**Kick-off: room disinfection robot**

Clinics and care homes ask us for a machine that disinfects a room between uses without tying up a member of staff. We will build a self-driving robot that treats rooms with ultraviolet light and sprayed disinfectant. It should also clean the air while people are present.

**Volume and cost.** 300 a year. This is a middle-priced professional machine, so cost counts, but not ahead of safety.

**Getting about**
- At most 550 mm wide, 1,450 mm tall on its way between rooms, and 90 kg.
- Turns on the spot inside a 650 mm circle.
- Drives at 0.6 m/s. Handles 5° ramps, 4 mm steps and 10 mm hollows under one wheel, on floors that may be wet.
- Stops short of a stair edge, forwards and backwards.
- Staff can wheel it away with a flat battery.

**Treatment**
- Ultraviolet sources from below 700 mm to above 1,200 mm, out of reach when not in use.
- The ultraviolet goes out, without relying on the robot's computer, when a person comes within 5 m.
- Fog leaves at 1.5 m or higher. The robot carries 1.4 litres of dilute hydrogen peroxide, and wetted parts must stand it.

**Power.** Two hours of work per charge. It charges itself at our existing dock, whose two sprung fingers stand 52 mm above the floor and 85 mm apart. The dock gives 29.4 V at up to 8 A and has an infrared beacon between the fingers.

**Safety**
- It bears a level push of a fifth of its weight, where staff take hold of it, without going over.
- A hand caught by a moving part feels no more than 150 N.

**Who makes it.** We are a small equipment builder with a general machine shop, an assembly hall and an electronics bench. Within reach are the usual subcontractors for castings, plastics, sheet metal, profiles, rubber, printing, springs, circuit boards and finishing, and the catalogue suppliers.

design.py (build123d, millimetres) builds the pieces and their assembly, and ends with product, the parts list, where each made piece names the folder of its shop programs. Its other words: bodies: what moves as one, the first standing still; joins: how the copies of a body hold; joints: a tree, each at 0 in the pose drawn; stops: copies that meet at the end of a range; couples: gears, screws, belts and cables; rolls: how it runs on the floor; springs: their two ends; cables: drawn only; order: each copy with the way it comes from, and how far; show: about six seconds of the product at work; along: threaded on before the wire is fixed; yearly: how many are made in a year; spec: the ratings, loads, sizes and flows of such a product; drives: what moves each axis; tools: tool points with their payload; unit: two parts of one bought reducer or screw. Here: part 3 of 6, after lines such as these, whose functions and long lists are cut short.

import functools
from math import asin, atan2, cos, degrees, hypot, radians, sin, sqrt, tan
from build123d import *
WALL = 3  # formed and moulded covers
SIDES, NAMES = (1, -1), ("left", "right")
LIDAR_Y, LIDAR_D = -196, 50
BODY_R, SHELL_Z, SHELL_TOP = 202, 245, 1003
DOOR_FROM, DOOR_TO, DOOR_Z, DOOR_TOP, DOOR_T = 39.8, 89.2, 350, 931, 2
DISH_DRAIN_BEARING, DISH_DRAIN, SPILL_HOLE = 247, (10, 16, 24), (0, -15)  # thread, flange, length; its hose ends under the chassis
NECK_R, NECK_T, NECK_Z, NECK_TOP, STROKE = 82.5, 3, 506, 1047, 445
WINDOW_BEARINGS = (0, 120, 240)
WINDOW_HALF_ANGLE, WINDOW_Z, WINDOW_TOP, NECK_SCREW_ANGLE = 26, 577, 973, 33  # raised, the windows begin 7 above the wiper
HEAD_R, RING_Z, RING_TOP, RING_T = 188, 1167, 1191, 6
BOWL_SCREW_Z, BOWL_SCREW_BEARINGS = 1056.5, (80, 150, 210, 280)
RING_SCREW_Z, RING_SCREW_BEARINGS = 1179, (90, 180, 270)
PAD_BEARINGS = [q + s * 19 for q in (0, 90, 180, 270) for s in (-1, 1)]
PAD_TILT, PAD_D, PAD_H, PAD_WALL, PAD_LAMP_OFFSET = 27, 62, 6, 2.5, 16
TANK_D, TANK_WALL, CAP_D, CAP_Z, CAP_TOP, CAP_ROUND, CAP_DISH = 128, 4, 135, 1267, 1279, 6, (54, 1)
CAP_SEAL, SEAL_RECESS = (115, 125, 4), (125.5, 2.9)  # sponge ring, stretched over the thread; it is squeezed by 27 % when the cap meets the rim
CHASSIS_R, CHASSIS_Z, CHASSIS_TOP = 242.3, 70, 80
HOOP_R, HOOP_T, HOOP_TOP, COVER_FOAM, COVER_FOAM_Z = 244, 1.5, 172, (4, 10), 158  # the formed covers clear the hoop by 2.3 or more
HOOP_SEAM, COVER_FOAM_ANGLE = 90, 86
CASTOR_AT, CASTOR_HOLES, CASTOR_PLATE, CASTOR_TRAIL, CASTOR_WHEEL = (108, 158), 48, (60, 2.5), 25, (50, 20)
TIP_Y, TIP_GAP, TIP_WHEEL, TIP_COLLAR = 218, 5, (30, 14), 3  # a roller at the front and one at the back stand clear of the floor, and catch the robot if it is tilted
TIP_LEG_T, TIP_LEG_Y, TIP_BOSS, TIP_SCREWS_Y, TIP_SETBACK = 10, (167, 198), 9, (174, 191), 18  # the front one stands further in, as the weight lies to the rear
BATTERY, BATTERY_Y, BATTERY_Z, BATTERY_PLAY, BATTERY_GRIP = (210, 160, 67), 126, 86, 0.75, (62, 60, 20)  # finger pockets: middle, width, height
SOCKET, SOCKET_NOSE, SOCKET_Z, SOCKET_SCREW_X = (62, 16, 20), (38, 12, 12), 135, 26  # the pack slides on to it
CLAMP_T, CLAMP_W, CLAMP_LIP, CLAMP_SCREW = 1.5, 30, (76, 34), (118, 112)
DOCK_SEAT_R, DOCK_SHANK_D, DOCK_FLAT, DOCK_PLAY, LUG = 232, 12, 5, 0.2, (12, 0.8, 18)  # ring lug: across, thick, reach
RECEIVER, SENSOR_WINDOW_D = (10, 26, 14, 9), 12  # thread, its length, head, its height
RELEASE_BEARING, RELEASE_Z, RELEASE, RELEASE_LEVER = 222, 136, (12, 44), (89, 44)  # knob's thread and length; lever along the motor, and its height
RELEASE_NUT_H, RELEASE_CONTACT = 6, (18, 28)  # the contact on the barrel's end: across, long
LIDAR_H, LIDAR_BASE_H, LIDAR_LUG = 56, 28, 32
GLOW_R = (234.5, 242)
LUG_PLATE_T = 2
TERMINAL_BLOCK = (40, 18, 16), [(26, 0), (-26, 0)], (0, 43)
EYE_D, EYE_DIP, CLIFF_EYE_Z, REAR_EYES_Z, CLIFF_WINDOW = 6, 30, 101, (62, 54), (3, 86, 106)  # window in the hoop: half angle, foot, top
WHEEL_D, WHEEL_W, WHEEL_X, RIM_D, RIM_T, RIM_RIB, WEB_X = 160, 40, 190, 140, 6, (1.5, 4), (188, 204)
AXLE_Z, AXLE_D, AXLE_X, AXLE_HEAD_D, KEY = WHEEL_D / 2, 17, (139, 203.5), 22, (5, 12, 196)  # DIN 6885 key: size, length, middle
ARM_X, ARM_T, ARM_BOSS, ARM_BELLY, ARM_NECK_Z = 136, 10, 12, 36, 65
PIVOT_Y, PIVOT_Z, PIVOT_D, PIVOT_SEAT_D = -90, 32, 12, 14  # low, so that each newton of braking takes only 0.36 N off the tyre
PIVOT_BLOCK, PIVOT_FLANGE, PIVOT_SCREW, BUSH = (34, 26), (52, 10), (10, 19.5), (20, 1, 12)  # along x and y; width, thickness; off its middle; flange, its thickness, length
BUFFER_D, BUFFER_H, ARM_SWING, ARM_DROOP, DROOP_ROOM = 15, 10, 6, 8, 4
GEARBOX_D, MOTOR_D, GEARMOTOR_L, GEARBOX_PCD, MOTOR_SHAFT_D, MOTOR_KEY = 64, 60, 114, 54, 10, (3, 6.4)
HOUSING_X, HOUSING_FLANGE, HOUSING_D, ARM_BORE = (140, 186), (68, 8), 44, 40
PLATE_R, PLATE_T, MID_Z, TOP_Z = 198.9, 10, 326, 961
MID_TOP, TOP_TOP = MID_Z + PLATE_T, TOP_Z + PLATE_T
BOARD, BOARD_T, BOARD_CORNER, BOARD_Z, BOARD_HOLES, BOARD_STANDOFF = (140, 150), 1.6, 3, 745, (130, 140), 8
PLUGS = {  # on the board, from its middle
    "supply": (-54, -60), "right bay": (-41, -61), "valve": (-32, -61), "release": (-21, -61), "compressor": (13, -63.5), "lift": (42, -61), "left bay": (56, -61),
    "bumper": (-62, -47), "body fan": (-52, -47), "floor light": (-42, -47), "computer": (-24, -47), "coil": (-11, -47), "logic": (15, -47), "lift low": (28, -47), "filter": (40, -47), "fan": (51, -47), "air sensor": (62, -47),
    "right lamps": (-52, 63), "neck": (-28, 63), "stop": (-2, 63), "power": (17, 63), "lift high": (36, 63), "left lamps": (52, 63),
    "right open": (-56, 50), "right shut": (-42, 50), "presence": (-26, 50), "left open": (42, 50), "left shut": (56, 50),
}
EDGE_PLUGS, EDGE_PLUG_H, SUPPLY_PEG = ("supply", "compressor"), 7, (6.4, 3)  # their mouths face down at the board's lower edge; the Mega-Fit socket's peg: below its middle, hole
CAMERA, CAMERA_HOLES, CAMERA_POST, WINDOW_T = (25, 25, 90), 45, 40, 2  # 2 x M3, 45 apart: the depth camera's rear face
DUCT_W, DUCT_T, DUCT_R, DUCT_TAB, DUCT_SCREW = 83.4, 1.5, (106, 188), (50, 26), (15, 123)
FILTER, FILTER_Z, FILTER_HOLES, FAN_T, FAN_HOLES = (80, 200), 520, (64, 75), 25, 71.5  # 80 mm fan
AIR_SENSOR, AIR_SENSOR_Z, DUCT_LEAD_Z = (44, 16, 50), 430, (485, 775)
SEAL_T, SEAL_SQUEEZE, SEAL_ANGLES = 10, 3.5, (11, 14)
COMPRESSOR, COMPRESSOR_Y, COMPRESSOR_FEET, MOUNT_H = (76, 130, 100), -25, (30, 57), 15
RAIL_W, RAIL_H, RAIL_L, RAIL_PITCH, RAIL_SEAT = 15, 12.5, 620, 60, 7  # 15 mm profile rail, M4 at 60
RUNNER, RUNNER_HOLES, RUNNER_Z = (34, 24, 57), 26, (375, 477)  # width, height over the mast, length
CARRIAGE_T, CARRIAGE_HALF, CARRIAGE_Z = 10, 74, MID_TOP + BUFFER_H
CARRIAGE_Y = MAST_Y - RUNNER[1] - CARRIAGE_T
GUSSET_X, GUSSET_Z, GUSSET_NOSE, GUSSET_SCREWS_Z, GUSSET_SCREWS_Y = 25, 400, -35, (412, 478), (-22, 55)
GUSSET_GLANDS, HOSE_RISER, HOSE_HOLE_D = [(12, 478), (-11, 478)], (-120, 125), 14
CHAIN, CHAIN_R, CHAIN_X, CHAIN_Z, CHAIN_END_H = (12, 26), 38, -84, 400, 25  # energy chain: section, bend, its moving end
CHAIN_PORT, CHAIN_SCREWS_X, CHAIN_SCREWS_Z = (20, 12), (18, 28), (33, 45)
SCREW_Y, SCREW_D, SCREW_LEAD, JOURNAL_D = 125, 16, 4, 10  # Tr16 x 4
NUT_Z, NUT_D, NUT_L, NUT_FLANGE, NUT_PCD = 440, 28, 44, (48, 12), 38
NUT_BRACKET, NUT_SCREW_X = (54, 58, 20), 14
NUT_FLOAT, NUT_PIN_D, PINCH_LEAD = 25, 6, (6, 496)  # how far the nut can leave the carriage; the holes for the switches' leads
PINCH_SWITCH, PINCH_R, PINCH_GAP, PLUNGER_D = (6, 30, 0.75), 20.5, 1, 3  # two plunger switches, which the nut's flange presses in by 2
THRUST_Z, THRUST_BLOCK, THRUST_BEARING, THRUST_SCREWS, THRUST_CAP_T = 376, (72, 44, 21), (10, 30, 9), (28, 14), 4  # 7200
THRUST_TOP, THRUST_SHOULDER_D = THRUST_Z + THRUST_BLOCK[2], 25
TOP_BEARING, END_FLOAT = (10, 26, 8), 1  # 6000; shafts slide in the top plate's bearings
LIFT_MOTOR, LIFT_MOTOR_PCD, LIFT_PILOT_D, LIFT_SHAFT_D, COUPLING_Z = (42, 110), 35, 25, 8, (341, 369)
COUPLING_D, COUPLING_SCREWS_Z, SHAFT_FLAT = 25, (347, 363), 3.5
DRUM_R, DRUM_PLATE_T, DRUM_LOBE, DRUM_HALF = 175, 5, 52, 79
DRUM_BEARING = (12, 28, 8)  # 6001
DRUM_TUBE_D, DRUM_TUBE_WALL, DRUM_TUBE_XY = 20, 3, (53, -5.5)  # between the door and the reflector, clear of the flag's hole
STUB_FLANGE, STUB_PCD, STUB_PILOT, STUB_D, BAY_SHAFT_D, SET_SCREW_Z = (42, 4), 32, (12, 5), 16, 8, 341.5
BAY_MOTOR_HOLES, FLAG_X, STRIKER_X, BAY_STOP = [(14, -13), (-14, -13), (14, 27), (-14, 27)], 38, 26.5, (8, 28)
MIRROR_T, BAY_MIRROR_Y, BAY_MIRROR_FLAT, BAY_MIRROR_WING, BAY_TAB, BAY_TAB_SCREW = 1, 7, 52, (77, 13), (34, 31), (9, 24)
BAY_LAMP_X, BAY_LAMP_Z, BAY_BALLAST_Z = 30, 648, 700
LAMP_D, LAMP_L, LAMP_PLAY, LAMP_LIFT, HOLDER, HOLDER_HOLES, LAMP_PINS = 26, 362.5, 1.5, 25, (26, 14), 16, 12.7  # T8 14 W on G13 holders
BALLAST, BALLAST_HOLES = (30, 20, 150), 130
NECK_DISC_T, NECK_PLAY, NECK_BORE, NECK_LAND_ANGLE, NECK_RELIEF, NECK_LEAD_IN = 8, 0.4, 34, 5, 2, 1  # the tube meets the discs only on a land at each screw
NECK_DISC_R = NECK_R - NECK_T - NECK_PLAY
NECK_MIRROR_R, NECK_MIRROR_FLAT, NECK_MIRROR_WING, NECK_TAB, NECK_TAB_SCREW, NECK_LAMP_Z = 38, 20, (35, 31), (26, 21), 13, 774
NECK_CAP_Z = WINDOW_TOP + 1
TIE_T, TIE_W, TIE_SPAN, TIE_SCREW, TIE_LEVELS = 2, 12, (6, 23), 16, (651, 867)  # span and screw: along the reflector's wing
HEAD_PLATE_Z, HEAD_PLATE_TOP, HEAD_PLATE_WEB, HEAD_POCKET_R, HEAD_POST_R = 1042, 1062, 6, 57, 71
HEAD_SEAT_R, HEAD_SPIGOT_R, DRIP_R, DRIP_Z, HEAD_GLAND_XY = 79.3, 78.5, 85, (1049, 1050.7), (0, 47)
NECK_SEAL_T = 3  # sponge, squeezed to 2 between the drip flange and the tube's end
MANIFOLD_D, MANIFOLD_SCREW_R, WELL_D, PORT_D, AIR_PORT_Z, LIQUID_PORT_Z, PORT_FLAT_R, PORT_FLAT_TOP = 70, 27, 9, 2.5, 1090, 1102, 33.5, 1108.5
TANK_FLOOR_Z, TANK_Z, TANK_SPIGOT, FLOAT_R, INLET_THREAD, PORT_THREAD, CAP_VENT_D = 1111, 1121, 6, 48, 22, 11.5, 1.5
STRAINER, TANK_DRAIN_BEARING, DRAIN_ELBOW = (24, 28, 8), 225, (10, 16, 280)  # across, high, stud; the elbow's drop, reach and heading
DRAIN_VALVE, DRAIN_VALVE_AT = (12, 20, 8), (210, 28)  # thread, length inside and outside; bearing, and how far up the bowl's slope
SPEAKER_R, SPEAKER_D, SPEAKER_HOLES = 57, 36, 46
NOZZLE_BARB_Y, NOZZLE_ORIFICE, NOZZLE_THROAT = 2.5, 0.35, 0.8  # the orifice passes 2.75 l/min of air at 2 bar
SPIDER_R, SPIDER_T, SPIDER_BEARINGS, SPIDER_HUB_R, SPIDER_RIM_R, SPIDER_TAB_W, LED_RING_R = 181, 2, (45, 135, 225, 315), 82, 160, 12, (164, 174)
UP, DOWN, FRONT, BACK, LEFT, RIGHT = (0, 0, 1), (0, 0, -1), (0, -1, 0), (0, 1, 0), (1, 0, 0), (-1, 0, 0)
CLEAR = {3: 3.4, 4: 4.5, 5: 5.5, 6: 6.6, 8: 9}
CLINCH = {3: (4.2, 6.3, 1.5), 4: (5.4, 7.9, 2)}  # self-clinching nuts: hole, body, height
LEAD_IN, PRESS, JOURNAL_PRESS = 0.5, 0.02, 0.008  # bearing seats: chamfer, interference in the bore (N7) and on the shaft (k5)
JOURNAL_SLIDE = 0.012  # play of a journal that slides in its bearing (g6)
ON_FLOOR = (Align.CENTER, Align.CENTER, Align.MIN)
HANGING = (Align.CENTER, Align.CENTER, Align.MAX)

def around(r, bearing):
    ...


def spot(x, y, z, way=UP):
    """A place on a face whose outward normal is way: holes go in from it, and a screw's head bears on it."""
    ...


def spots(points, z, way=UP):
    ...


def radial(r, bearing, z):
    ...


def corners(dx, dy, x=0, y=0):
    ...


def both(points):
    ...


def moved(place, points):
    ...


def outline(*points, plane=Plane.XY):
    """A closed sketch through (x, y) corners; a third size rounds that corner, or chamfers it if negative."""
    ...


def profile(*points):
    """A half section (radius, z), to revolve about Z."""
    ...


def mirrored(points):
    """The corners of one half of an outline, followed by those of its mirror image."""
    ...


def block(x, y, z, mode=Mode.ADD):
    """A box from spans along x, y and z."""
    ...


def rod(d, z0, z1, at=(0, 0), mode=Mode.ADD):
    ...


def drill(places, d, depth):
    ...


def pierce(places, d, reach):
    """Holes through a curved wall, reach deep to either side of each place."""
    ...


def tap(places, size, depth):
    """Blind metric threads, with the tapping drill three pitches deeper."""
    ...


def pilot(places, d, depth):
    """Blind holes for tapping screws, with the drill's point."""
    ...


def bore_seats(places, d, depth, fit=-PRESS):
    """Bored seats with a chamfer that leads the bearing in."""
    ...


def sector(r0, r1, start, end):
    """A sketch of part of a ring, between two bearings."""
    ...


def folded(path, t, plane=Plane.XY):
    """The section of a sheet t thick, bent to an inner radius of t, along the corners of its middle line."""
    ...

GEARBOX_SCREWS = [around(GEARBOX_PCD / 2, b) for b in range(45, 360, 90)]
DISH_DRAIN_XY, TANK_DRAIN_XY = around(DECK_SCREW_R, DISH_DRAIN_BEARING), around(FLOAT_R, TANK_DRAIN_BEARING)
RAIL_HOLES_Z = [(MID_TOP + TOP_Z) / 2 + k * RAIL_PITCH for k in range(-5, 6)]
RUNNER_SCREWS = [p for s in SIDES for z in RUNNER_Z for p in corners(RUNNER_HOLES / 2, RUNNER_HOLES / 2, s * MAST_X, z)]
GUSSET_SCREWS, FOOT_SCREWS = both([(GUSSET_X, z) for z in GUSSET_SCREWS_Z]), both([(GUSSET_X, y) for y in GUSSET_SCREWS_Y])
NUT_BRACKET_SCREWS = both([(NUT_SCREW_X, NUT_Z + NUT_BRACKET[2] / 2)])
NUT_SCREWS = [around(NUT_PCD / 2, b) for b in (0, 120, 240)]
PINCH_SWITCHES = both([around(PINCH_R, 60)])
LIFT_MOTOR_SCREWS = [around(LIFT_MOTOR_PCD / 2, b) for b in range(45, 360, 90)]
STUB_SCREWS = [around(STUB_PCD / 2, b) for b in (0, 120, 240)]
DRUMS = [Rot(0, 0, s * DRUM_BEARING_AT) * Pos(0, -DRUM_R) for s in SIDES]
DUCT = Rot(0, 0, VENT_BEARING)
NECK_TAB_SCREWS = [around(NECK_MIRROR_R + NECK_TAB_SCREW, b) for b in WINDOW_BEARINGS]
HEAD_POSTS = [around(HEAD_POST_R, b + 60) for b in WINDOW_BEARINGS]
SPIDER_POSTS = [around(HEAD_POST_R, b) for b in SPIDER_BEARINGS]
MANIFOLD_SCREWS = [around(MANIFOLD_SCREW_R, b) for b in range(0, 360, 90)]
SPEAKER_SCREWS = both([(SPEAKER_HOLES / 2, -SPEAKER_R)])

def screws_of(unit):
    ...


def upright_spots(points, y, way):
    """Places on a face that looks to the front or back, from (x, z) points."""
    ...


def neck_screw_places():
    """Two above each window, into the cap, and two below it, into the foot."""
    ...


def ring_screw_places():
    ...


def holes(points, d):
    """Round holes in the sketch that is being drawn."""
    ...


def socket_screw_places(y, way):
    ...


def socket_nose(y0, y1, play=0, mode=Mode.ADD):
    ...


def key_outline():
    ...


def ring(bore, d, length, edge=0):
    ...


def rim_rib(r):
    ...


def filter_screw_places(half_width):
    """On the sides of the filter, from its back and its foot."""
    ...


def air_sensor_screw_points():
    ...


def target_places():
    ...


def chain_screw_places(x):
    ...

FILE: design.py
def make_carriage_plate():
    with BuildPart() as plate:
        with BuildSketch(Plane.XZ.offset(-CARRIAGE_Y)):
            with Locations((0, (CARRIAGE_Z + NECK_Z) / 2)):
                RectangleRounded(2 * CARRIAGE_HALF, NECK_Z - CARRIAGE_Z, 3)
            holes(RUNNER_SCREWS, CLEAR[4])
            holes(GUSSET_SCREWS + NUT_BRACKET_SCREWS + both([PINCH_LEAD]), CLEAR[5])
        extrude(amount=-CARRIAGE_T)
        tap(target_places(), 5, 7.5)
        tap(chain_screw_places(-CARRIAGE_HALF), 4, 9)
    return plate.part


def make_gusset():
    with BuildPart() as gusset:
        shape = outline((CARRIAGE_Y, GUSSET_Z), (CARRIAGE_Y, NECK_Z), (GUSSET_NOSE, NECK_Z), (GUSSET_NOSE, NECK_Z - 24, 5), (CARRIAGE_Y - 24, GUSSET_Z, 5), plane=Plane.YZ)
        extrude(shape, CARRIAGE_T / 2, both=True)
        pierce([spot(0, y, z, LEFT) for y, z in GUSSET_GLANDS], 16, CARRIAGE_T)
        tap(upright_spots([(0, z) for z in GUSSET_SCREWS_Z], CARRIAGE_Y, BACK), 5, 12)
        tap(spots([(0, y) for y in GUSSET_SCREWS_Y], NECK_Z), 5, 14)
    return gusset.part

def make_nut_bracket():
    """Built about the screw's axis. It only rests on the nut's flange, and slides on three shoulder screws: the drive pushes the neck up, but doesn't pull it down.
    A finger in a window feels the neck's weight of 100 N. Once the nut has left by 1.5, either switch in this bracket drops the relay in the motor's lead; the neck can be lifted off by hand."""
    face = CARRIAGE_Y + CARRIAGE_T - SCREW_Y
    with BuildPart() as bracket:
        block((-NUT_BRACKET[0] / 2, NUT_BRACKET[0] / 2), (face, face + NUT_BRACKET[1]), (0, NUT_BRACKET[2]))
        rod(NUT_D + 1, 0, NUT_BRACKET[2], mode=Mode.SUBTRACT)
        drill(spots(NUT_SCREWS, NUT_BRACKET[2]), NUT_PIN_D + 0.4, NUT_BRACKET[2])
        drill(spots(PINCH_SWITCHES, NUT_BRACKET[2]), PINCH_SWITCH[0], NUT_BRACKET[2])
        tap([spot(x, face, z - NUT_Z, FRONT) for x, z in NUT_BRACKET_SCREWS], 5, 12)
    return bracket.part


def make_thrust_block():
    with BuildPart() as housing:
        Box(*THRUST_BLOCK, align=ON_FLOOR)
        bore_seats([spot(0, 0, THRUST_BLOCK[2])], THRUST_BEARING[1], 2 * THRUST_BEARING[2])
        drill([spot(0, 0, THRUST_BLOCK[2])], THRUST_SHOULDER_D, THRUST_BLOCK[2])
        drill(spots(corners(*THRUST_SCREWS), THRUST_BLOCK[2]), CLEAR[5], THRUST_BLOCK[2])
    return housing.part


def make_thrust_cap():
    with BuildPart() as cap:
        with BuildSketch():
            RectangleRounded(*THRUST_BLOCK[:2], 3)
            holes([(0, 0)], THRUST_SHOULDER_D)
            holes(corners(*THRUST_SCREWS), CLEAR[5])
        extrude(amount=THRUST_CAP_T)
    return cap.part


# ---------------------------------------------------------------- bays and neck
def make_drum_plate():
    """Its arc carries the door; its lobe stands out of the body when the bay is open."""
    r = BODY_R - DOOR_T
    edge = DRUM_R - sqrt(r ** 2 - DRUM_HALF ** 2)
    with BuildPart() as plate:
        with BuildSketch():
            with BuildLine():
                ThreePointArc((-DRUM_HALF, edge), (0, DRUM_R - r), (DRUM_HALF, edge))
                Line((DRUM_HALF, edge), (DRUM_HALF, 16))
                ThreePointArc((DRUM_HALF, 16), (0, DRUM_LOBE), (-DRUM_HALF, 16))
                Line((-DRUM_HALF, 16), (-DRUM_HALF, edge))
            make_face()
            holes([(0, 0)], STUB_PILOT[0] + 0.3)
            holes(STUB_SCREWS + both([(BAY_TAB_SCREW[0], BAY_MIRROR_Y + BAY_TAB_SCREW[1])]), 4)
            holes(both([(FLAG_X, 0), (STRIKER_X, 0)]), 5)  # each drum takes the pair that swings through the inside of the body
        extrude(amount=DRUM_PLATE_T)
    return plate.part


def make_drum_tube():
    """Ties the two plates against twisting: the motor drives the lower one, and the stops meet the upper one."""
    return ring(DRUM_TUBE_D - 2 * DRUM_TUBE_WALL, DRUM_TUBE_D, DOOR_TOP - DOOR_Z - 2 * DRUM_PLATE_T)


def stub(reach, collar_d, fit, slide=0):
    """A flanged stub shaft. Zero is the face on the drum; the bearing's shoulder is reach from there."""
    (flange_d, flange_t), pilot, journal, bore = STUB_FLANGE, STUB_PILOT[0] / 2, (DRUM_BEARING[0] + fit) / 2, BAY_SHAFT_D / 2
    collar = [(collar_d / 2, flange_t), (collar_d / 2, reach - 1.5), (STUB_D / 2, reach - 1.5)] if collar_d > STUB_D else [(STUB_D / 2, flange_t)]
    end = reach + slide + DRUM_BEARING[2] + 1
    with BuildPart() as shaft:
        revolve(profile((bore, -STUB_PILOT[1]), (pilot, -STUB_PILOT[1], -0.5), (pilot, 0), (flange_d / 2, 0, -0.5), (flange_d / 2, flange_t, -0.5), *collar, (STUB_D / 2, reach), (journal, reach), (journal, end, -0.5), (bore, end)), Axis.Z)
        drill(spots(STUB_SCREWS, flange_t), CLEAR[4], flange_t)
    return shaft.part


def make_lower_stub():
    with BuildPart() as shaft:
        add(stub(DOOR_Z - MID_TOP, STUB_D + 4, JOURNAL_PRESS))
        drill([radial(STUB_D, 60, DOOR_Z - SET_SCREW_Z)], 4, STUB_D)
    return shaft.part


def make_upper_stub():
    """Hollow, for the lamps' lead."""
    return stub(TOP_Z - DOOR_TOP - END_FLOAT, STUB_D, -JOURNAL_SLIDE, END_FLOAT)


def holder_points(lamps_x, lamp_z):
    return [(x, lamp_z + s * (LAMP_L + HOLDER[1]) / 2) for x in lamps_x for s in SIDES]


def holder_screw_points(lamps_x, lamp_z):
    return [(x + s * HOLDER_HOLES / 2, z) for x, z in holder_points(lamps_x, lamp_z) for s in SIDES]


def ballast_screw_points(z):
    return [(0, z + s * BALLAST_HOLES / 2) for s in SIDES]


def reflector(flat, wing, tab, span, lamps_x, lamp_z, ballast_z, tab_holes, tab_hole_d):
    """A bright trough with a tab at each end. Its face is y = 0, and the lamps stand at +y."""
    t, (z0, z1) = MIRROR_T, span
    with BuildPart() as sheet:
        extrude(folded(mirrored([wing, (flat, -t / 2)]), t, Plane.XY.offset(z0 + 4 * t)), z1 - z0 - 8 * t, UP)
        extrude(folded([(tab[1], z0 + t / 2), (-t / 2, z0 + t / 2), (-t / 2, z1 - t / 2), (tab[1], z1 - t / 2)], t, Plane.YZ), tab[0] / 2, both=True)
        pierce([spot(x, y, z) for x, y in tab_holes for z in span], tab_hole_d, 2 * t)
        pierce(upright_spots(holder_screw_points(lamps_x, lamp_z) + ballast_screw_points(ballast_z), 0, BACK), CLEAR[3], 2 * t)
        pierce(upright_spots(holder_points(lamps_x, lamp_z), 0, BACK), 7, 2 * t)
    return sheet.part


def make_bay_reflector():
    return reflector(BAY_MIRROR_FLAT, BAY_MIRROR_WING, BAY_TAB, (DOOR_Z + DRUM_PLATE_T, DOOR_TOP - DRUM_PLATE_T), (BAY_LAMP_X, -BAY_LAMP_X), BAY_LAMP_Z, BAY_BALLAST_Z, both([BAY_TAB_SCREW]), CLEAR[4])


def on_wing(along, behind):
    """A point along a neck reflector's wing, from its bend, and behind its bright face."""
    root = Vector(NECK_MIRROR_FLAT, -MIRROR_T / 2)
    way = (Vector(NECK_MIRROR_WING) - root).normalized()
    return root + way * along + way.cross(Vector(UP)) * (behind - MIRROR_T / 2)


def tie_screw_places(levels=TIE_LEVELS):
    at, way = on_wing(TIE_SCREW, 0), on_wing(0, 0) - on_wing(0, 1)
    return [spot(s * at.X, at.Y, z, (s * way.X, way.Y, 0)) for z in levels for s in SIDES]


def make_neck_reflector():
    with BuildPart() as sheet:
        add(reflector(NECK_MIRROR_FLAT, NECK_MIRROR_WING, NECK_TAB, (NECK_Z + NECK_DISC_T, NECK_CAP_Z), (0,), NECK_LAMP_Z, NECK_LAMP_Z, [(0, NECK_TAB_SCREW)], CLINCH[4][0]))
        pierce(tie_screw_places(), CLEAR[3], 2 * MIRROR_T)
    return sheet.part


def make_reflector_tie():
    """Braces the wings of two neighbouring reflectors. Built at the front."""
    mirrors = [Rot(0, 0, 180 + s * 60) * Pos(0, NECK_MIRROR_R) for s in SIDES]
    tab = moved(mirrors[0], [tuple(on_wing(along, MIRROR_T + TIE_T / 2))[:2] for along in reversed(TIE_SPAN)])
    with BuildPart() as tie:
        extrude(folded(mirrored(tab), TIE_T), TIE_W / 2, both=True)
        drill([mirror * place for mirror, place in zip(mirrors, tie_screw_places([0]))], 3, MIRROR_T + 2 * TIE_T)
    return tie.part


def neck_disc(z, extra, extra_d):
    """Between its six lands there is room for the tube's seam, and for its being out of round."""
    r, top = NECK_DISC_R, z + NECK_DISC_T
    with BuildPart() as disc:
        with BuildSketch(Plane.XY.offset(z)):
            Circle(r - NECK_RELIEF)
            for bearing in (b + s * NECK_SCREW_ANGLE for b in WINDOW_BEARINGS for s in SIDES):
                add(sector(r / 2, r, bearing - NECK_LAND_ANGLE, bearing + NECK_LAND_ANGLE))
            holes([(0, 0)], NECK_BORE)
            holes(NECK_TAB_SCREWS, CLEAR[4])
            holes(extra, extra_d)
        extrude(amount=NECK_DISC_T)
        revolve(profile((r + 1, top - NECK_LEAD_IN - 1), (r + 1, top + 1), (r - NECK_LEAD_IN - 1, top + 1)), Axis.Z, mode=Mode.SUBTRACT)
        tap([p * Pos(0, 0, 0.1 - NECK_T - NECK_PLAY) for p in neck_screw_places() if z < p.position.Z < top], 3, 8)
    return disc.part


def make_neck_foot():
    return neck_disc(NECK_Z, FOOT_SCREWS, CLEAR[5])


def make_neck_cap():
    with BuildPart() as cap:
        add(neck_disc(NECK_CAP_Z, HEAD_POSTS, 5))
        drill(spots(screws_of(TERMINAL_BLOCK), NECK_CAP_Z + NECK_DISC_T), 4, NECK_DISC_T)
    return cap.part


# ---------------------------------------------------------------- head
def make_head_plate():
    """It carries all that is in the head. The manifold and a gland close its holes, and its flange, sealed on the tube's end, drips clear of the neck."""
    web = HEAD_PLATE_TOP - HEAD_PLATE_WEB
    rim = [(HEAD_SPIGOT_R, HEAD_PLATE_Z, -1), (HEAD_SPIGOT_R, DRIP_Z[0]), (DRIP_R, DRIP_Z[0]), (DRIP_R, DRIP_Z[1]), (HEAD_SEAT_R, DRIP_Z[1]), (HEAD_SEAT_R, HEAD_PLATE_TOP, -1)]
    with BuildPart() as plate:
        revolve(profile((NECK_BORE / 2, web), (HEAD_POCKET_R, web, 1), (HEAD_POCKET_R, HEAD_PLATE_Z, -0.5), *rim, (NECK_BORE / 2, HEAD_PLATE_TOP, -0.5)), Axis.Z)
        drill(spots(HEAD_POSTS, HEAD_PLATE_TOP), CLEAR[5], HEAD_PLATE_TOP - HEAD_PLATE_Z)
        drill(spots(MANIFOLD_SCREWS, HEAD_PLATE_TOP), CLEAR[4], HEAD_PLATE_WEB)
        drill(spots([HEAD_GLAND_XY], HEAD_PLATE_TOP), 16, HEAD_PLATE_WEB)
        tap(spots(SPIDER_POSTS, HEAD_PLATE_TOP), 4, 8)
        tap(spots(SPEAKER_SCREWS, HEAD_PLATE_TOP), 3, 7)
        tap([radial(HEAD_SEAT_R, b, BOWL_SCREW_Z) for b in BOWL_SCREW_BEARINGS], 3, 8)
    return plate.part


def make_neck_seal():
    return ring(2 * HEAD_SPIGOT_R, 2 * NECK_R, NECK_SEAL_T)


def port_places():
    return [radial(PORT_FLAT_R, b, z) for z in (AIR_PORT_Z, LIQUID_PORT_Z) for b in PAD_BEARINGS]


def make_manifold():
    """The tank's floor. Liquid passes a strainer into its upper well and air comes up the lower; each feeds eight ports, whose fittings seal on milled flats. The drain lies outside the strainer."""
    spigot, top = TANK_D / 2 - TANK_WALL - 0.1, TANK_Z + TANK_SPIGOT
    with BuildPart() as manifold:
        revolve(profile((0, HEAD_PLATE_TOP), (MANIFOLD_D / 2, HEAD_PLATE_TOP, -0.5), (MANIFOLD_D / 2, TANK_FLOOR_Z, 2), (TANK_D / 2, TANK_FLOOR_Z, -0.5), (TANK_D / 2, TANK_Z), (spigot, TANK_Z), (spigot, top, -1), (0, top)), Axis.Z)
        rod(WELL_D, LIQUID_PORT_Z - 3, top, mode=Mode.SUBTRACT)
        rod(WELL_D, HEAD_PLATE_TOP, AIR_PORT_Z + 3, mode=Mode.SUBTRACT)
        rod(10, HEAD_PLATE_TOP, HEAD_PLATE_TOP + INLET_THREAD, mode=Mode.SUBTRACT)
        rod(10, top - STRAINER[2] - 2, top, mode=Mode.SUBTRACT)
        rod(10, TANK_FLOOR_Z, top, TANK_DRAIN_XY, Mode.SUBTRACT)
        with Locations(*[Rot(0, 0, b) * Pos(0, -PORT_FLAT_R, PORT_FLAT_TOP) for b in PAD_BEARINGS]):
            Box(MANIFOLD_D / 3, 5, PORT_FLAT_TOP - HEAD_PLATE_Z, align=(Align.CENTER, Align.MAX, Align.MAX), mode=Mode.SUBTRACT)
        tap(port_places(), 5, PORT_THREAD)
        drill(port_places(), PORT_D, PORT_FLAT_R - 3)
        pilot(spots(MANIFOLD_SCREWS, HEAD_PLATE_TOP, DOWN), 3.3, 14)
        drill([spot(*around(FLOAT_R, 135), top)], 8, top - TANK_FLOOR_Z)
    return manifold.part


def make_tank_wall():
    """Holds 1.4 litres; its rim shows between the dome and the cap. Its mouth is threaded, and recessed for the cap's seal."""
    r, bore, recess, ledge = TANK_D / 2, TANK_D / 2 - TANK_WALL, SEAL_RECESS[0] / 2, CAP_Z - SEAL_RECESS[1]
    with BuildPart() as wall:
        revolve(profile((bore, TANK_Z), (r, TANK_Z), (r, CAP_Z, -0.3), (recess, CAP_Z), (recess, ledge), (bore, ledge)), Axis.Z)
    return wall.part


def make_head_spider():
    """Carries the LED ring, and holds the light ring and dome by three tabs."""
    t, face = SPIDER_T, HEAD_R - RING_T - 0.1
    with BuildPart() as spider:
        with BuildSketch(Plane.XY.offset(RING_Z)):
            Circle(SPIDER_R)
            for bearing in SPIDER_BEARINGS:
                add(sector(SPIDER_HUB_R, SPIDER_RIM_R, bearing + 6, bearing + 84), mode=Mode.SUBTRACT)
            holes([(0, 0)], TANK_D + 2)
            holes(SPIDER_POSTS, CLEAR[4])
            with Locations(*[Rot(0, 0, b) * Pos(0, -SPIDER_R) for b in RING_SCREW_BEARINGS]):
                Rectangle(SPIDER_TAB_W + 3 * t, 7 * t, mode=Mode.SUBTRACT)
        extrude(amount=t)
        tab = folded([(5 * t - SPIDER_R, RING_Z + t / 2), (t / 2 - face, RING_Z + t / 2), (t / 2 - face, RING_SCREW_Z + 6)], t, Plane.YZ)
        for bearing in RING_SCREW_BEARINGS:
            extrude(Rot(0, 0, bearing) * tab, SPIDER_TAB_W / 2, both=True)
        drill(ring_screw_places(), CLINCH[3][0], RING_T + 2 * t)
    return spider.part


def make_control_board():
    with BuildPart() as board:
        with BuildSketch():
            RectangleRounded(*BOARD, BOARD_CORNER)
            holes(corners(BOARD_HOLES[0] / 2, BOARD_HOLES[1] / 2), 3.2)
            holes([(PLUGS["supply"][0], PLUGS["supply"][1] - SUPPLY_PEG[0])], SUPPLY_PEG[1])
        extrude(amount=BOARD_T)
    return board.part


# ---------------------------------------------------------------- standard parts
HEADS = {  # across, high, key
    "ISO4762": {3: (5.5, 3, 2.5), 4: (7, 4, 3), 5: (8.5, 5, 4), 6: (10, 6, 5), 8: (13, 8, 6)},
    "ISO7380": {3: (5.7, 1.65, 2), 4: (7.6, 2.2, 2.5), 5: (9.5, 2.75, 3)},
    "ISO10642": {3: (6.72, 0, 2), 4: (8.96, 0, 2.5), 6: (13.44, 0, 4)},
    "ISO4026": {4: (4, 0, 2)},
    "ISO4017": {4: (8.1, 2.8, 7)},
    "TAPPING": {2.2: (4.2, 1.8, 1.5), 2.9: (5.5, 2.4, 2), 4.2: (8, 3.1, 3)},
}


def hexagon(across_flats, z0, z1, mode=Mode.ADD):
    with BuildSketch(Plane.XY.offset(z0)) as section:
        RegularPolygon(across_flats / 2, 6, major_radius=False)
    extrude(section.sketch, z1 - z0, mode=mode)


@functools.cache
def make_screw(standard, d, length):
    head, high, key = HEADS[standard][d]
    r, tip = d / 2, 0.12 * d
    crown = {
        "ISO4762": [(r, 0), (head / 2, 0), (head / 2, high, -0.1 * d)],
        "ISO7380": [(r, 0), (head / 2, 0), (head / 2, 0.15 * high), (0.4 * head, 0.62 * high), (0.7 * key, high)],
        "ISO10642": [(r, r - head / 2), (head / 2, 0)],
        "ISO4026": [(r, 0)],
        "ISO4017": [(r, 0), (head / 2, 0, -0.1 * d), (head / 2, high, -0.1 * d)],
        "TAPPING": [(r, 0), (head / 2, 0), (head / 2, high, -0.4 * high)],
    }[standard]
    point = [(0.3, -length), (r, 0.8 * d - length)] if standard == "TAPPING" else [(r, -length, -tip)]
    with BuildPart() as screw:
        revolve(profile((0, -length), *point, *crown, (0, high)), Axis.Z)
        if standard == "ISO4017":
            hexagon(key, -length, high, Mode.INTERSECT)
        else:
            hexagon(key, high - 0.35 * d, high, Mode.SUBTRACT)
    return screw.part


def make_nut(d, across_flats, height):
    r, edge = across_flats * 0.58, min(across_flats * 0.08, height / 3)
    with BuildPart() as nut:
        revolve(profile((d / 2, 0), (r, 0, -edge), (r, height, -edge), (d / 2, height)), Axis.Z)
        hexagon(across_flats, 0, height, Mode.INTERSECT)
    return nut.part


def make_hex_standoff(d, length):
    """A stud of 6 below z = 0, and a thread in its top."""
    with BuildPart() as standoff:
        hexagon(d + 3 if d > 3 else 5.5, 0, length)
        rod(d, -6, 0)
        rod(d, length - 12, length, mode=Mode.SUBTRACT)
    return standoff.part


def make_dowel(d, length):
    with BuildPart() as dowel:
        revolve(profile((0, 0), (d / 2, 0, -d / 10), (d / 2, length, -d / 10), (0, length)), Axis.Z)
    return dowel.part


def make_shoulder_screw():
    """ISO 7379; zero is the face that its shoulder stands on."""
    length = NUT_BRACKET[2] + NUT_FLOAT
    with BuildPart() as screw:
        rod(5, -9.5, 0)
        rod(NUT_PIN_D, 0, length)
        rod(10, length, length + 4.5)
        hexagon(3, length + 2, length + 4.5, Mode.SUBTRACT)
    return screw.part


def make_ring_lug():
    d, t, reach = LUG
    with BuildPart() as lug:
        rod(d, 0, t)
        block((-3, 3), (0, reach - 9), (0, t))
        with Locations(spot(0, reach, 2.8, BACK)):
            Cylinder(2.8, 10, align=HANGING)
        rod(5.3, 0, t, mode=Mode.SUBTRACT)
    return lug.part


def make_bay_stop():
    with BuildPart() as post:
        rod(BAY_STOP[0], 0, BAY_STOP[1])
        rod(5, -8, 0)
        hexagon(4, BAY_STOP[1] - 3, BAY_STOP[1], Mode.SUBTRACT)
    return post.part


def make_clinch_nut(d):
    shank, body, high = CLINCH[d]
    with BuildPart() as nut:
        revolve(profile((d / 2, -0.9), (shank / 2, -0.9), (shank / 2, 0), (body / 2, 0), (body / 2, high), (d / 2, high)), Axis.Z)
    return nut.part


def make_e_clip():
    with BuildPart() as clip:
        add(ring(9, 18.5, 1.1))
        block((0, 10), (-3.8, 3.8), (0, 1.1), Mode.SUBTRACT)
    return clip.part


def bearing_ring(sizes, inner):
    bore, d, width = sizes
    split_d = bore + 0.32 * (d - bore)
    return ring(bore, split_d, width) if inner else ring(split_d + 0.4, d, width, 0.3)


def make_flanged_bush():
    with BuildPart() as bush:
        revolve(profile((PIVOT_D / 2, BUSH[1] - BUSH[2]), (PIVOT_SEAT_D / 2 + PRESS, BUSH[1] - BUSH[2], -0.4), (PIVOT_SEAT_D / 2 + PRESS, 0), (BUSH[0] / 2, 0), (BUSH[0] / 2, BUSH[1]), (PIVOT_D / 2, BUSH[1])), Axis.Z)
    return bush.part


def make_key():
    with BuildPart() as key:
        extrude(key_outline(), KEY[0])
    return key.part


def make_buffer():
    with BuildPart() as buffer:
        rod(BUFFER_D, 0, BUFFER_H)
        rod(5, -6, 0)
    return buffer.part


def make_rubber_mount():
    with BuildPart() as mount:
        rod(15, 0, MOUNT_H)
        rod(4, -6, 0)
        rod(4, MOUNT_H - 6, MOUNT_H, mode=Mode.SUBTRACT)
    return mount.part


def make_grommet(hole, t):
    """For a hole in a sheet whose faces are z = 0 and z = t."""
    r = hole / 2
    with BuildPart() as grommet:
        revolve(profile((r - 3, -2, 1), (r + 1.2, -2, 1), (r + 1.2, 0), (r, 0), (r, t), (r + 1.2, t), (r + 1.2, t + 2, 1), (r - 3, t + 2, 1)), Axis.Z)
    return grommet.part


def make_gland():
    with BuildPart() as gland:
        revolve(profile((0, -8), (8, -8), (8, 0), (7.6, 0), (7.6, 5.5), (10.6, 5.5), (10.6, 19), (7.6, 25), (0, 25)), Axis.Z)
        hexagon(19, 0, 3.5)
        rod(7, -8, 25, mode=Mode.SUBTRACT)
    return gland.part


def make_foam_strip(half_angle, height):
    """Built at the front, on the shell's inside."""
    with BuildPart() as strip:
        extrude(sector(BODY_R - WALL - SEAL_T, BODY_R - WALL, -half_angle, half_angle), height / 2, UP, both=True)
    return strip.part


def make_tank_seal():
    """Stretched round the tank; its lip presses on the dome from below, at z = 0."""
    r = TANK_D / 2 - 0.5
    with BuildPart() as seal:
        revolve(profile((r, -9), (r + 4, -9), (r + 6, -5), (r + 3, -4), (r + 6.5, -0.6), (r + 6, 0.4), (r, -3.5)), Axis.Z)
    return seal.part


# ---------------------------------------------------------------- bought units
def make_boxed_unit(unit):
    """A cased unit on a lug plate."""
    size, lugs, _ = unit
    with BuildPart() as case:
        Box(*size, align=ON_FLOOR)
        fillet(case.edges().filter_by(Axis.Z), 3)
        Box(2 * lugs[0][0] + 12, 2 * lugs[0][1] + 12, LUG_PLATE_T, align=ON_FLOOR)
        drill(spots(lugs, LUG_PLATE_T), CLEAR[4], LUG_PLATE_T)
    return case.part


def make_beam_sensor(unit, eyes):
    """Each eye is its height over the lug plate, and how far it looks up from that plate's plane."""
    with BuildPart() as sensor:
        add(make_boxed_unit(unit))
        with Locations(*[Pos(0, -unit[0][1] / 2, z) * Rot(90 - rise, 0, 0) for z, rise in eyes]):
            Cylinder(EYE_D / 2, EYE_D)
    return sensor.part


def make_battery():
    """Its plug lies in a recess of its front; two pockets in its back take the fingers."""
    (x, width, height), front, z = BATTERY_GRIP, -BATTERY[1] / 2, SOCKET_Z - BATTERY_Z
    with BuildPart() as pack:
        Box(*BATTERY, align=ON_FLOOR)
        fillet(pack.edges(), 4)
        block((-SOCKET[0] / 2, SOCKET[0] / 2), (front, front + SOCKET_NOSE[1]), (z - SOCKET[2] / 2 + 1, z + SOCKET[2] / 2 - 1), Mode.SUBTRACT)
        for side in SIDES:
            block((side * x - width / 2, side * x + width / 2), (-front - 18, -front), (BATTERY[2] / 2, BATTERY[2] / 2 + height), Mode.SUBTRACT)
    return pack.part


def make_battery_socket():
    """Its nose floats, and finds the pack's plug by two guide cones. Its face on the lip is y = 0."""
    with BuildPart() as socket:
        block((-SOCKET[0] / 2, SOCKET[0] / 2), (-SOCKET[1], 0), (SOCKET_Z - SOCKET[2] / 2, SOCKET_Z + SOCKET[2] / 2))
        socket_nose(0, SOCKET_NOSE[1] + CLAMP_T)
        chamfer(socket.edges().group_by(Axis.Y)[-1], 1.5)
        drill(socket_screw_places(0, BACK), 3, 8)
    return socket.part


def make_dock_receiver():
    thread, length, head, height = RECEIVER
    with BuildPart() as receiver:
        revolve(profile((0, -length), (thread / 2, -length, -0.5), (thread / 2, 0), (head / 2, 0), (head / 2, height, 2), (0, height)), Axis.Z)
    return receiver.part


def make_release_knob():
    with BuildPart() as knob:
        revolve(profile((0, 3), (3, 3), (3, 9), (13, 9, 2), (13, 18, 4), (0, 18)), Axis.Z)
    return knob.part


def make_release_barrel():
    """The knob is pulled, and twisted to stay out; a cable runs from it to the lever of each brake. Zero is the waist ring's face."""
    with BuildPart() as barrel:
        hexagon(17, 0, 3)
        rod(RELEASE[0], -RELEASE[1], 0)
    return barrel.part


def make_release_contact():
    """Screwed on the barrel, tight against its nut; the knob's rod forces it open as soon as the knob is pulled."""
    return ring(RELEASE[0], *RELEASE_CONTACT, 1)


def chain_socket(z0, z1):
    """The box that takes the chain's last link; lead and hose are tied to it."""
    block((-CHAIN[0] / 2 - 2, CHAIN[0] / 2 + 2), (-CHAIN[1] / 2 - 2, CHAIN[1] / 2 + 2), (z0, z1))


def make_chain_fixed_end():
    """It hangs under the top plate, and lines the hole there."""
    with BuildSketch() as port:
        SlotOverall(*CHAIN_PORT, rotation=90)
    with BuildSketch() as way:
        SlotOverall(CHAIN_PORT[0] - 3, CHAIN_PORT[1] - 3, rotation=90)
    with BuildPart() as end:
        chain_socket(-CHAIN_END_H, 0)
        block((0, CHAIN_SCREWS_X[1] + 6), (-7, 7), (-3, 0))
        extrude(port.sketch, PLATE_T + 1)
        block((-CHAIN[0] / 2, CHAIN[0] / 2), (-CHAIN[1] / 2, CHAIN[1] / 2), (-CHAIN_END_H, -3), Mode.SUBTRACT)
        extrude(way.sketch, CHAIN_END_H, both=True, mode=Mode.SUBTRACT)
        drill(spots([(x, 0) for x in CHAIN_SCREWS_X], 0), CLEAR[4], 3)
    return end.part


def make_chain_moving_end():
    edge = -CARRIAGE_HALF - CHAIN_X
    with BuildPart() as end:
        chain_socket(0, CHAIN_END_H)
        block((edge - 3, edge), (-CARRIAGE_T / 2, CARRIAGE_T / 2), (0, CHAIN_SCREWS_Z[1] + 6))
        block((-CHAIN[0] / 2, CHAIN[0] / 2), (-CHAIN[1] / 2, CHAIN[1] / 2), (0, CHAIN_END_H), Mode.SUBTRACT)
        drill([spot(edge, 0, z, LEFT) for z in CHAIN_SCREWS_Z], CLEAR[4], 3)
    return end.part


def make_castor_plate():
    side, t = CASTOR_PLATE
    with BuildPart() as plate:
        with BuildSketch(Plane.XY.offset(CHASSIS_Z - t)):
            RectangleRounded(side, side, 6)
            holes(corners(CASTOR_HOLES / 2, CASTOR_HOLES / 2), CLEAR[5])
        extrude(amount=t)
        rod(44, CHASSIS_Z - 5, CHASSIS_Z - t)
        rod(10, CHASSIS_Z - 10, CHASSIS_Z - 5)
        rod(16, CHASSIS_Z - 12, CHASSIS_Z - 10)
    return plate.part


def make_castor_fork():
    r, half, top = CASTOR_WHEEL[0] / 2, CASTOR_WHEEL[1] / 2 + 0.2, CHASSIS_Z - 5
    with BuildPart() as fork:
        rod(44, top - 4.9, top)
        cheek = outline((-16, top - 4), (18, top - 4), (CASTOR_TRAIL + 9, r - 7, 6), (CASTOR_TRAIL - 8, r - 7, 6), plane=Plane.YZ)
        for s in SIDES:
            extrude(Pos(s * half, 0) * cheek, 2, (s, 0, 0))
        with Locations(spot(0, CASTOR_TRAIL, r, LEFT)):
            Cylinder(4, 2 * half + 8)
        rod(10.1, top - 5, top, mode=Mode.SUBTRACT)
    return fork.part


def make_castor_wheel():
    r, half = CASTOR_WHEEL[0] / 2, CASTOR_WHEEL[1] / 2
    with BuildPart() as wheel:
        revolve(profile((4.05, -half), (r, -half, 4), (r, half, 4), (4.05, half)), Axis.Z)
    return wheel.part


def make_tip_stud():
    """Zero is the face that bears on the leg."""
    end = TIP_COLLAR + TIP_WHEEL[1]
    with BuildPart() as stud:
        rod(8, -TIP_LEG_T, end + 0.1)
        hexagon(13, 0, TIP_COLLAR - 0.1)
        rod(12, end + 0.1, end + 2)
    return stud.part


def make_tip_wheel():
    r, width = TIP_WHEEL[0] / 2, TIP_WHEEL[1]
    with BuildPart() as wheel:
        revolve(profile((4.05, 0), (r, 0, 3), (r, width, 3), (4.05, width)), Axis.Z)
    return wheel.part


def make_tyre():
    """Its bore is 3 mm under the rim that it is stretched over."""
    with BuildPart() as tyre:
        revolve(profile((RIM_D / 2 - 1.5, 0), (WHEEL_D / 2, 0, 5), (WHEEL_D / 2, WHEEL_W, 5), (RIM_D / 2 - 1.5, WHEEL_W), *reversed(rim_rib(RIM_D / 2 - 1.5))), Axis.Z)
    return tyre.part


def make_wheel_motor():
    """Gearbox, flat brushless motor, brake with its release lever, and encoder. Zero is the mounting face."""
    with BuildPart() as motor:
        rod(GEARBOX_D, -48, 0)
        rod(MOTOR_D, -86, -48)
        rod(52, -GEARMOTOR_L, -86)
        block((0, RELEASE_LEVER[1]), (-3, 3), (-RELEASE_LEVER[0] - 3, 3 - RELEASE_LEVER[0]))
        rod(ARM_BORE - 0.04, 0, 2)
        rod(MOTOR_SHAFT_D + 2.1, -20, 2, mode=Mode.SUBTRACT)
        drill(spots(GEARBOX_SCREWS, 0), 5, 11)
    return motor.part

def make_wheel_motor_shaft():
    with BuildPart() as shaft:
        rod(MOTOR_SHAFT_D + 2, -20, 2.5)
        rod(MOTOR_SHAFT_D - 0.02, 2.5, 22)
        block((0, MOTOR_KEY[1] - 0.2), (0.01 - MOTOR_KEY[0] / 2, MOTOR_KEY[0] / 2 - 0.01), (5, 19))
    return shaft.part


def make_lidar():
    with BuildPart() as lidar:
        Box(LIDAR_D, LIDAR_D, LIDAR_BASE_H, align=ON_FLOOR)
        fillet(lidar.edges().filter_by(Axis.Z), 3)
        revolve(profile((0, LIDAR_BASE_H), (LIDAR_D / 2 - 0.5, LIDAR_BASE_H), (LIDAR_D / 2 - 2, LIDAR_H, 4), (0, LIDAR_H)), Axis.Z)
        Box(2 * LIDAR_LUG + 12, 12, LUG_PLATE_T, align=ON_FLOOR)
        drill(spots(both([(LIDAR_LUG, 0)]), LUG_PLATE_T), CLEAR[4], LUG_PLATE_T)
    return lidar.part


def make_cover_foam():
    with BuildPart() as strip:
        extrude(sector(HOOP_R, HOOP_R + COVER_FOAM[0], -COVER_FOAM_ANGLE, COVER_FOAM_ANGLE), COVER_FOAM[1], UP)
    return strip.part


def make_floor_light():
    with BuildPart() as strip:
        extrude(sector(*GLOW_R, 3, 357), 2.5, DOWN)
    return strip.part


def make_compressor():
    """Motor lying down, diaphragm head on top, on a foot plate."""
    w, length, h = COMPRESSOR
    with BuildPart() as pump:
        Box(w, length, 3, align=ON_FLOOR)
        with Locations(spot(0, 48, 33, BACK)):
            Cylinder(31, 60, align=HANGING)
        block((-w / 2 + 6, w / 2 - 6), (-48, -10), (0, h - 20))
        rod(62, h - 22, h, (0, -29))
        drill(spots(corners(*COMPRESSOR_FEET), 3), CLEAR[4], 3)
    return pump.part


def make_rail():
    waist = [(RAIL_W / 2, 0), (RAIL_W / 2, -4), (RAIL_W / 2 - 2, -6), (RAIL_W / 2 - 2, -8), (RAIL_W / 2, -10), (RAIL_W / 2, -RAIL_H)]
    middle = (MID_TOP + TOP_Z) / 2
    with BuildPart() as rail:
        extrude(outline(*mirrored(waist), plane=Plane.XY.offset(middle)), RAIL_L / 2, both=True)
        drill(upright_spots([(0, z) for z in RAIL_HOLES_Z], -RAIL_H, FRONT), 7.5, RAIL_H - RAIL_SEAT)
        drill(upright_spots([(0, z) for z in RAIL_HOLES_Z], -RAIL_H, FRONT), CLEAR[4], RAIL_H)
    return rail.part


def make_runner():
    half, play = RAIL_W / 2 + 0.03, 0.03
    way = [(half, 0), (half, -4), (half - 2, -6), (half - 2, -8), (half, -10), (half, -RAIL_H - play)]
    with BuildPart() as runner:
        block((-RUNNER[0] / 2, RUNNER[0] / 2), (-RUNNER[1], -4.5), (-RUNNER[2] / 2, RUNNER[2] / 2))
        extrude(outline(*mirrored(way)), RUNNER[2], both=True, mode=Mode.SUBTRACT)
        drill(upright_spots(corners(RUNNER_HOLES / 2, RUNNER_HOLES / 2), -RUNNER[1], FRONT), 4, 5)
    return runner.part


def make_lead_screw():
    with BuildPart() as screw:
        rod(LIFT_SHAFT_D, sum(COUPLING_Z) / 2 + 1, COUPLING_Z[1] + 1)
        rod(JOURNAL_D, COUPLING_Z[1] + 1, THRUST_TOP)
        rod(JOURNAL_D - JOURNAL_SLIDE, THRUST_TOP, TOP_Z + TOP_BEARING[2] + END_FLOAT)
        rod(SCREW_D - 2, THRUST_TOP, TOP_Z - END_FLOAT)
        rod(SCREW_D, THRUST_TOP + 4, TOP_Z - 4)
        block((-5, 5), (-5, -SHAFT_FLAT), (COUPLING_Z[0], COUPLING_Z[1]), Mode.SUBTRACT)
    return screw.part


def make_lead_nut():
    with BuildPart() as nut:
        rod(NUT_FLANGE[0], -NUT_FLANGE[1], 0)
        rod(NUT_D - 0.05, 0, NUT_L - NUT_FLANGE[1])
        rod(SCREW_D + 0.1, -NUT_L, NUT_L, mode=Mode.SUBTRACT)
        drill(spots(NUT_SCREWS, 0), 5, NUT_FLANGE[1])
    return nut.part


def make_lift_motor():
    with BuildPart() as motor:
        rod(LIFT_MOTOR[0], -42, 0)
        rod(LIFT_MOTOR[0] - 2, -LIFT_MOTOR[1], -42)
        rod(LIFT_PILOT_D - 0.05, 0, 2)
        rod(LIFT_SHAFT_D + 0.1, -15, 2, mode=Mode.SUBTRACT)
        drill(spots(LIFT_MOTOR_SCREWS, 0), 4, 8)
    return motor.part


def make_lift_motor_shaft():
    with BuildPart() as shaft:
        rod(LIFT_SHAFT_D, -15, sum(COUPLING_Z) / 2 - 1 - MID_Z)
        block((-5, 5), (-5, -SHAFT_FLAT), (COUPLING_Z[0] - MID_Z, COUPLING_Z[1] - MID_Z), Mode.SUBTRACT)
    return shaft.part


def coupling_screw_places(r):
    return [radial(r, 0, z) for z in COUPLING_SCREWS_Z]


def make_coupling():
    with BuildPart() as coupling:
        with Locations((0, 0, COUPLING_Z[0])):
            add(ring(LIFT_SHAFT_D + 0.02, COUPLING_D, COUPLING_Z[1] - COUPLING_Z[0], 0.5))
        drill(coupling_screw_places(COUPLING_D / 2), 4, COUPLING_D / 2)
    return coupling.part


def make_bay_motor():
    """Worm gearbox with its motor pointing to +y. Zero is the output's axis on the mounting face."""
    with BuildPart() as motor:
        block((-20, 20), (-19, 39), (-33, 0))
        fillet(motor.edges().filter_by(Axis.Z), 4)
        with Locations(spot(0, 39, -17, BACK)):
            Cylinder(15.5, 57, align=ON_FLOOR)
        rod(BAY_SHAFT_D + 0.1, -20, 0, mode=Mode.SUBTRACT)
        drill(spots(BAY_MOTOR_HOLES, 0), 4, 8)
    return motor.part


def make_bay_motor_shaft():
    with BuildPart() as shaft:
        rod(BAY_SHAFT_D - 0.02, -20, 20)
        block((-5, 5), (-5, 1 - BAY_SHAFT_D / 2), (6, 20), Mode.SUBTRACT)  # D flat
    return shaft.part


def make_proximity_switch(length, d=8):
    """Its sensing face is z = 0."""
    with BuildPart() as switch:
        rod(d, 0, length - 6)
        rod(0.75 * d, length - 6, length)
    return switch.part


def make_pinch_switch():
    with BuildPart() as switch:
        add(make_proximity_switch(PINCH_SWITCH[1], PINCH_SWITCH[0]))
        rod(PLUNGER_D, 0, 8, mode=Mode.SUBTRACT)
    return switch.part


def make_pinch_plunger():
    with BuildPart() as plunger:
        revolve(profile((0, 0), (PLUNGER_D / 2, 0, -0.5), (PLUNGER_D / 2, 8), (0, 8)), Axis.Z)
    return plunger.part


def make_lamp():
    with BuildPart() as lamp:
        Cylinder(LAMP_D / 2, LAMP_L - LAMP_PLAY)
        for s in SIDES:
            rod(2.4, -LAMP_L / 2 - 6.5, LAMP_L / 2 + 6.5, (s * LAMP_PINS / 2, 0))
    return lamp.part


def make_lamp_holder():
    """The lamp's pins go down the slot and turn a quarter in the pocket. Its base is y = 0, and the lamp is at -z."""
    w, t = HOLDER
    with BuildPart() as holder:
        block((-w / 2, w / 2), (0, LAMP_LIFT), (0, t))
        rod(w, 0, t, (0, LAMP_LIFT))
        with Locations(spot(0, 0, t / 2, FRONT)):  # leads the wires through the reflector
            Cylinder(3.3, 2, align=ON_FLOOR)
        rod(LAMP_PINS + 2.4, 0, 8, (0, LAMP_LIFT), Mode.SUBTRACT)
        block((-1.5, 1.5), (LAMP_LIFT, LAMP_LIFT + w), (0, 8), Mode.SUBTRACT)
        drill(upright_spots(both([(HOLDER_HOLES / 2, t / 2)]), 0, FRONT), 3, 8)
    return holder.part


def make_ballast():
    """Its base is y = 0."""
    with BuildPart() as ballast:
        block((-BALLAST[0] / 2, BALLAST[0] / 2), (-BALLAST[1], 0), (-BALLAST[2] / 2, BALLAST[2] / 2))
        fillet(ballast.edges().filter_by(Axis.Z), 2)
        drill(upright_spots(ballast_screw_points(0), 0, BACK), 3, 8)
    return ballast.part


def make_plasma_filter():
    """A square cassette, open from end to end through its cells. Its back is y = 0."""
    side, h = FILTER
    with BuildPart() as cassette:
        block((-side / 2, side / 2), (-side, 0), (0, h))
        fillet(cassette.edges().filter_by(Axis.Z), 4)
        drill(spots([(x, y - side / 2) for x in (-19, 0, 19) for y in (-19, 0, 19)], h), 17, h)
        drill(filter_screw_places(side / 2), 4, 10)
        drill(spots(corners(FAN_HOLES / 2, FAN_HOLES / 2, 0, -side / 2), h), 4, 10)
    return cassette.part


def make_fan(side, pitch):
    with BuildPart() as fan:
        with BuildSketch():
            RectangleRounded(side, side, 4)
            holes(corners(pitch / 2, pitch / 2), CLEAR[4])
            for bearing in range(0, 360, 90):
                add(sector(16, side / 2 - 2, bearing + 5, bearing + 85), mode=Mode.SUBTRACT)
        extrude(amount=FAN_T)
    return fan.part


def make_air_sensor():
    with BuildPart() as sensor:
        block((-AIR_SENSOR[0] / 2, AIR_SENSOR[0] / 2), (-AIR_SENSOR[1], 0), (AIR_SENSOR_Z - AIR_SENSOR[2] / 2, AIR_SENSOR_Z + AIR_SENSOR[2] / 2))
        drill(upright_spots(air_sensor_screw_points(), 0, BACK), 3, 8)
    return sensor.part


def make_depth_camera():
    """Its rear face is z = 0, and x is up."""
    with BuildPart() as camera:
        with BuildSketch():
            SlotOverall(CAMERA[2], CAMERA[0])
        extrude(amount=CAMERA[1])
        fillet(camera.edges().group_by(Axis.Z)[-1], 3)
        drill(spots([(x, 0) for x in (-29, -10, 10, 29)], CAMERA[1]), 9, 1)
        drill(spots(both([(CAMERA_HOLES / 2, 0)]), 0, DOWN), 3, 7)
    return camera.part


def make_button_body(flange_d, flange_h, length, cap_d):
    """A 22 mm panel switch; zero is the panel's face."""
    with BuildPart() as body:
        revolve(profile((0, -length), (11, -length), (11, 0), (flange_d / 2, 0), (flange_d / 2, flange_h, -1), (cap_d / 2, flange_h), (cap_d / 2, 0), (0, 0)), Axis.Z)
    return body.part


def make_stop_mushroom():
    with BuildPart() as mushroom:
        revolve(profile((0, 0), (9, 0), (9, 9), (18, 9), (18, 19, 4), (0, 21)), Axis.Z)
    return mushroom.part


def make_power_cap():
    with BuildPart() as cap:
        rod(19, 0, 2)
    return cap.part


def make_nozzle():
    """A jet of air from the orifice draws the liquid into the throat, and tears it to fog. Zero is the dome's outer face."""
    with BuildPart() as nozzle:
        revolve(profile((0, -16), (5, -16, -0.5), (5, PAD_H), (6.5, PAD_H), (6.5, PAD_H + 1), (3.5, PAD_H + 2), (0, PAD_H + 2)), Axis.Z)
        for s, end in zip(SIDES, (-1, 3)):  # air, liquid
            rod(3, -24, -16, (0, s * NOZZLE_BARB_Y))
            rod(1.5, -24, end, (0, s * NOZZLE_BARB_Y), Mode.SUBTRACT)
        block((-0.5, 0.5), (-0.5, NOZZLE_BARB_Y), (-2.5, -1), Mode.SUBTRACT)
        rod(NOZZLE_ORIFICE, -2, 3, mode=Mode.SUBTRACT)
        rod(7, 2, 4, mode=Mode.SUBTRACT)
        rod(NOZZLE_THROAT, 3, PAD_H + 2, mode=Mode.SUBTRACT)
    return nozzle.part


def make_pilot_lamp():
    with BuildPart() as lamp:
        revolve(profile((0, -10), (3, -10, -0.5), (3, PAD_H), (5, PAD_H), (5, PAD_H + 2, 1.5), (0, PAD_H + 2)), Axis.Z)
    return lamp.part


def make_push_fitting(thread, stud, hose, across_flats, height):
    with BuildPart() as fitting:
        hexagon(across_flats, 0, height - 3)
        rod(hose + 4, height - 3, height)
        rod(thread, -stud, 0)
        rod(hose - 2, -stud, height, mode=Mode.SUBTRACT)
    return fitting.part


def make_strainer():
    """It is screwed in by hand through the tank's mouth."""
    d, height, stud = STRAINER
    with BuildPart() as strainer:
        revolve(profile((3, -stud), (5, -stud), (5, 0), (d / 2, 0), (d / 2, height, -1), (0, height), (0, height - 3), (d / 2 - 1, height - 3), (d / 2 - 1, 1.5), (3, 1.5)), Axis.Z)
        for bearing in range(0, 360, 90):
            extrude(Pos(0, 0, 1.5) * sector(d / 4, d, bearing + 10, bearing + 80), height - 6, UP, mode=Mode.SUBTRACT)
    return strainer.part


def make_drain_elbow():
    """Zero is the face that it seals on; the hose leaves along x."""
    drop, reach, _ = DRAIN_ELBOW
    with BuildPart() as elbow:
        rod(10, -12, drop + 6)
        hexagon(14, 0, 4)
        with Locations(spot(reach, 0, drop, LEFT)):
            Cylinder(4.5, reach, align=HANGING)
            Cylinder(2, reach, align=HANGING, mode=Mode.SUBTRACT)
        rod(5, -12, drop + 3, mode=Mode.SUBTRACT)
    return elbow.part


def make_drain_valve():
    """Shut until the plug of a drain hose is pushed in. Zero is the bowl's outer face."""
    thread, inside, outside = DRAIN_VALVE
    with BuildPart() as valve:
        revolve(profile((2, -inside), (thread / 2, -inside, -0.5), (thread / 2, 0), (8.5, 0), (8.5, outside, -1), (4, outside), (4, 0), (0, 0), (0, -3), (2, -3)), Axis.Z)
    return valve.part


def make_dish_drain():
    thread, flange, length = DISH_DRAIN
    with BuildPart() as drain:
        revolve(profile((3, -length), (3.5, -length), (3.5, -length / 2), (thread / 2, -length / 2), (thread / 2, 0), (flange / 2, 0), (flange / 2 - 1, 0.8), (3, 0.8)), Axis.Z)
    return drain.part


def make_float_switch():
    with BuildPart() as switch:
        rod(8, -TANK_Z - TANK_SPIGOT + TANK_FLOOR_Z - 2, 40)
        hexagon(12, 0, 4)
        rod(19, 10, 28)
    return switch.part


def make_speaker():
    with BuildPart() as speaker:
        with BuildSketch():
            SlotOverall(SPEAKER_HOLES + 8, 10)
            holes(both([(SPEAKER_HOLES / 2, 0)]), CLEAR[3])
        extrude(amount=2)
        revolve(profile((0, 0), (SPEAKER_D / 2, 0), (SPEAKER_D / 2, 11), (SPEAKER_D / 2 - 2, 11), (0, 6)), Axis.Z)
    return speaker.part


# ---------------------------------------------------------------- where every copy sits; lists run from the left side to the right
HERE = [Location()]
FLIP = Rot(180, 0, 0)
ARM_FACE = ARM_X + ARM_T
BAY_MIRRORS = [drum * Pos(0, BAY_MIRROR_Y) for drum in DRUMS]
NECK_MIRRORS = [Rot(0, 0, b + 180) * Pos(0, NECK_MIRROR_R) for b in WINDOW_BEARINGS]
BAY_LAMPS = [m * Pos(s * BAY_LAMP_X, 0, BAY_LAMP_Z) for m in BAY_MIRRORS for s in SIDES]
NECK_LAMPS = [m * Pos(0, 0, NECK_LAMP_Z) for m in NECK_MIRRORS]
DUCT_FACE = DUCT * Pos(0, -DUCT_R[0] - DUCT_T)
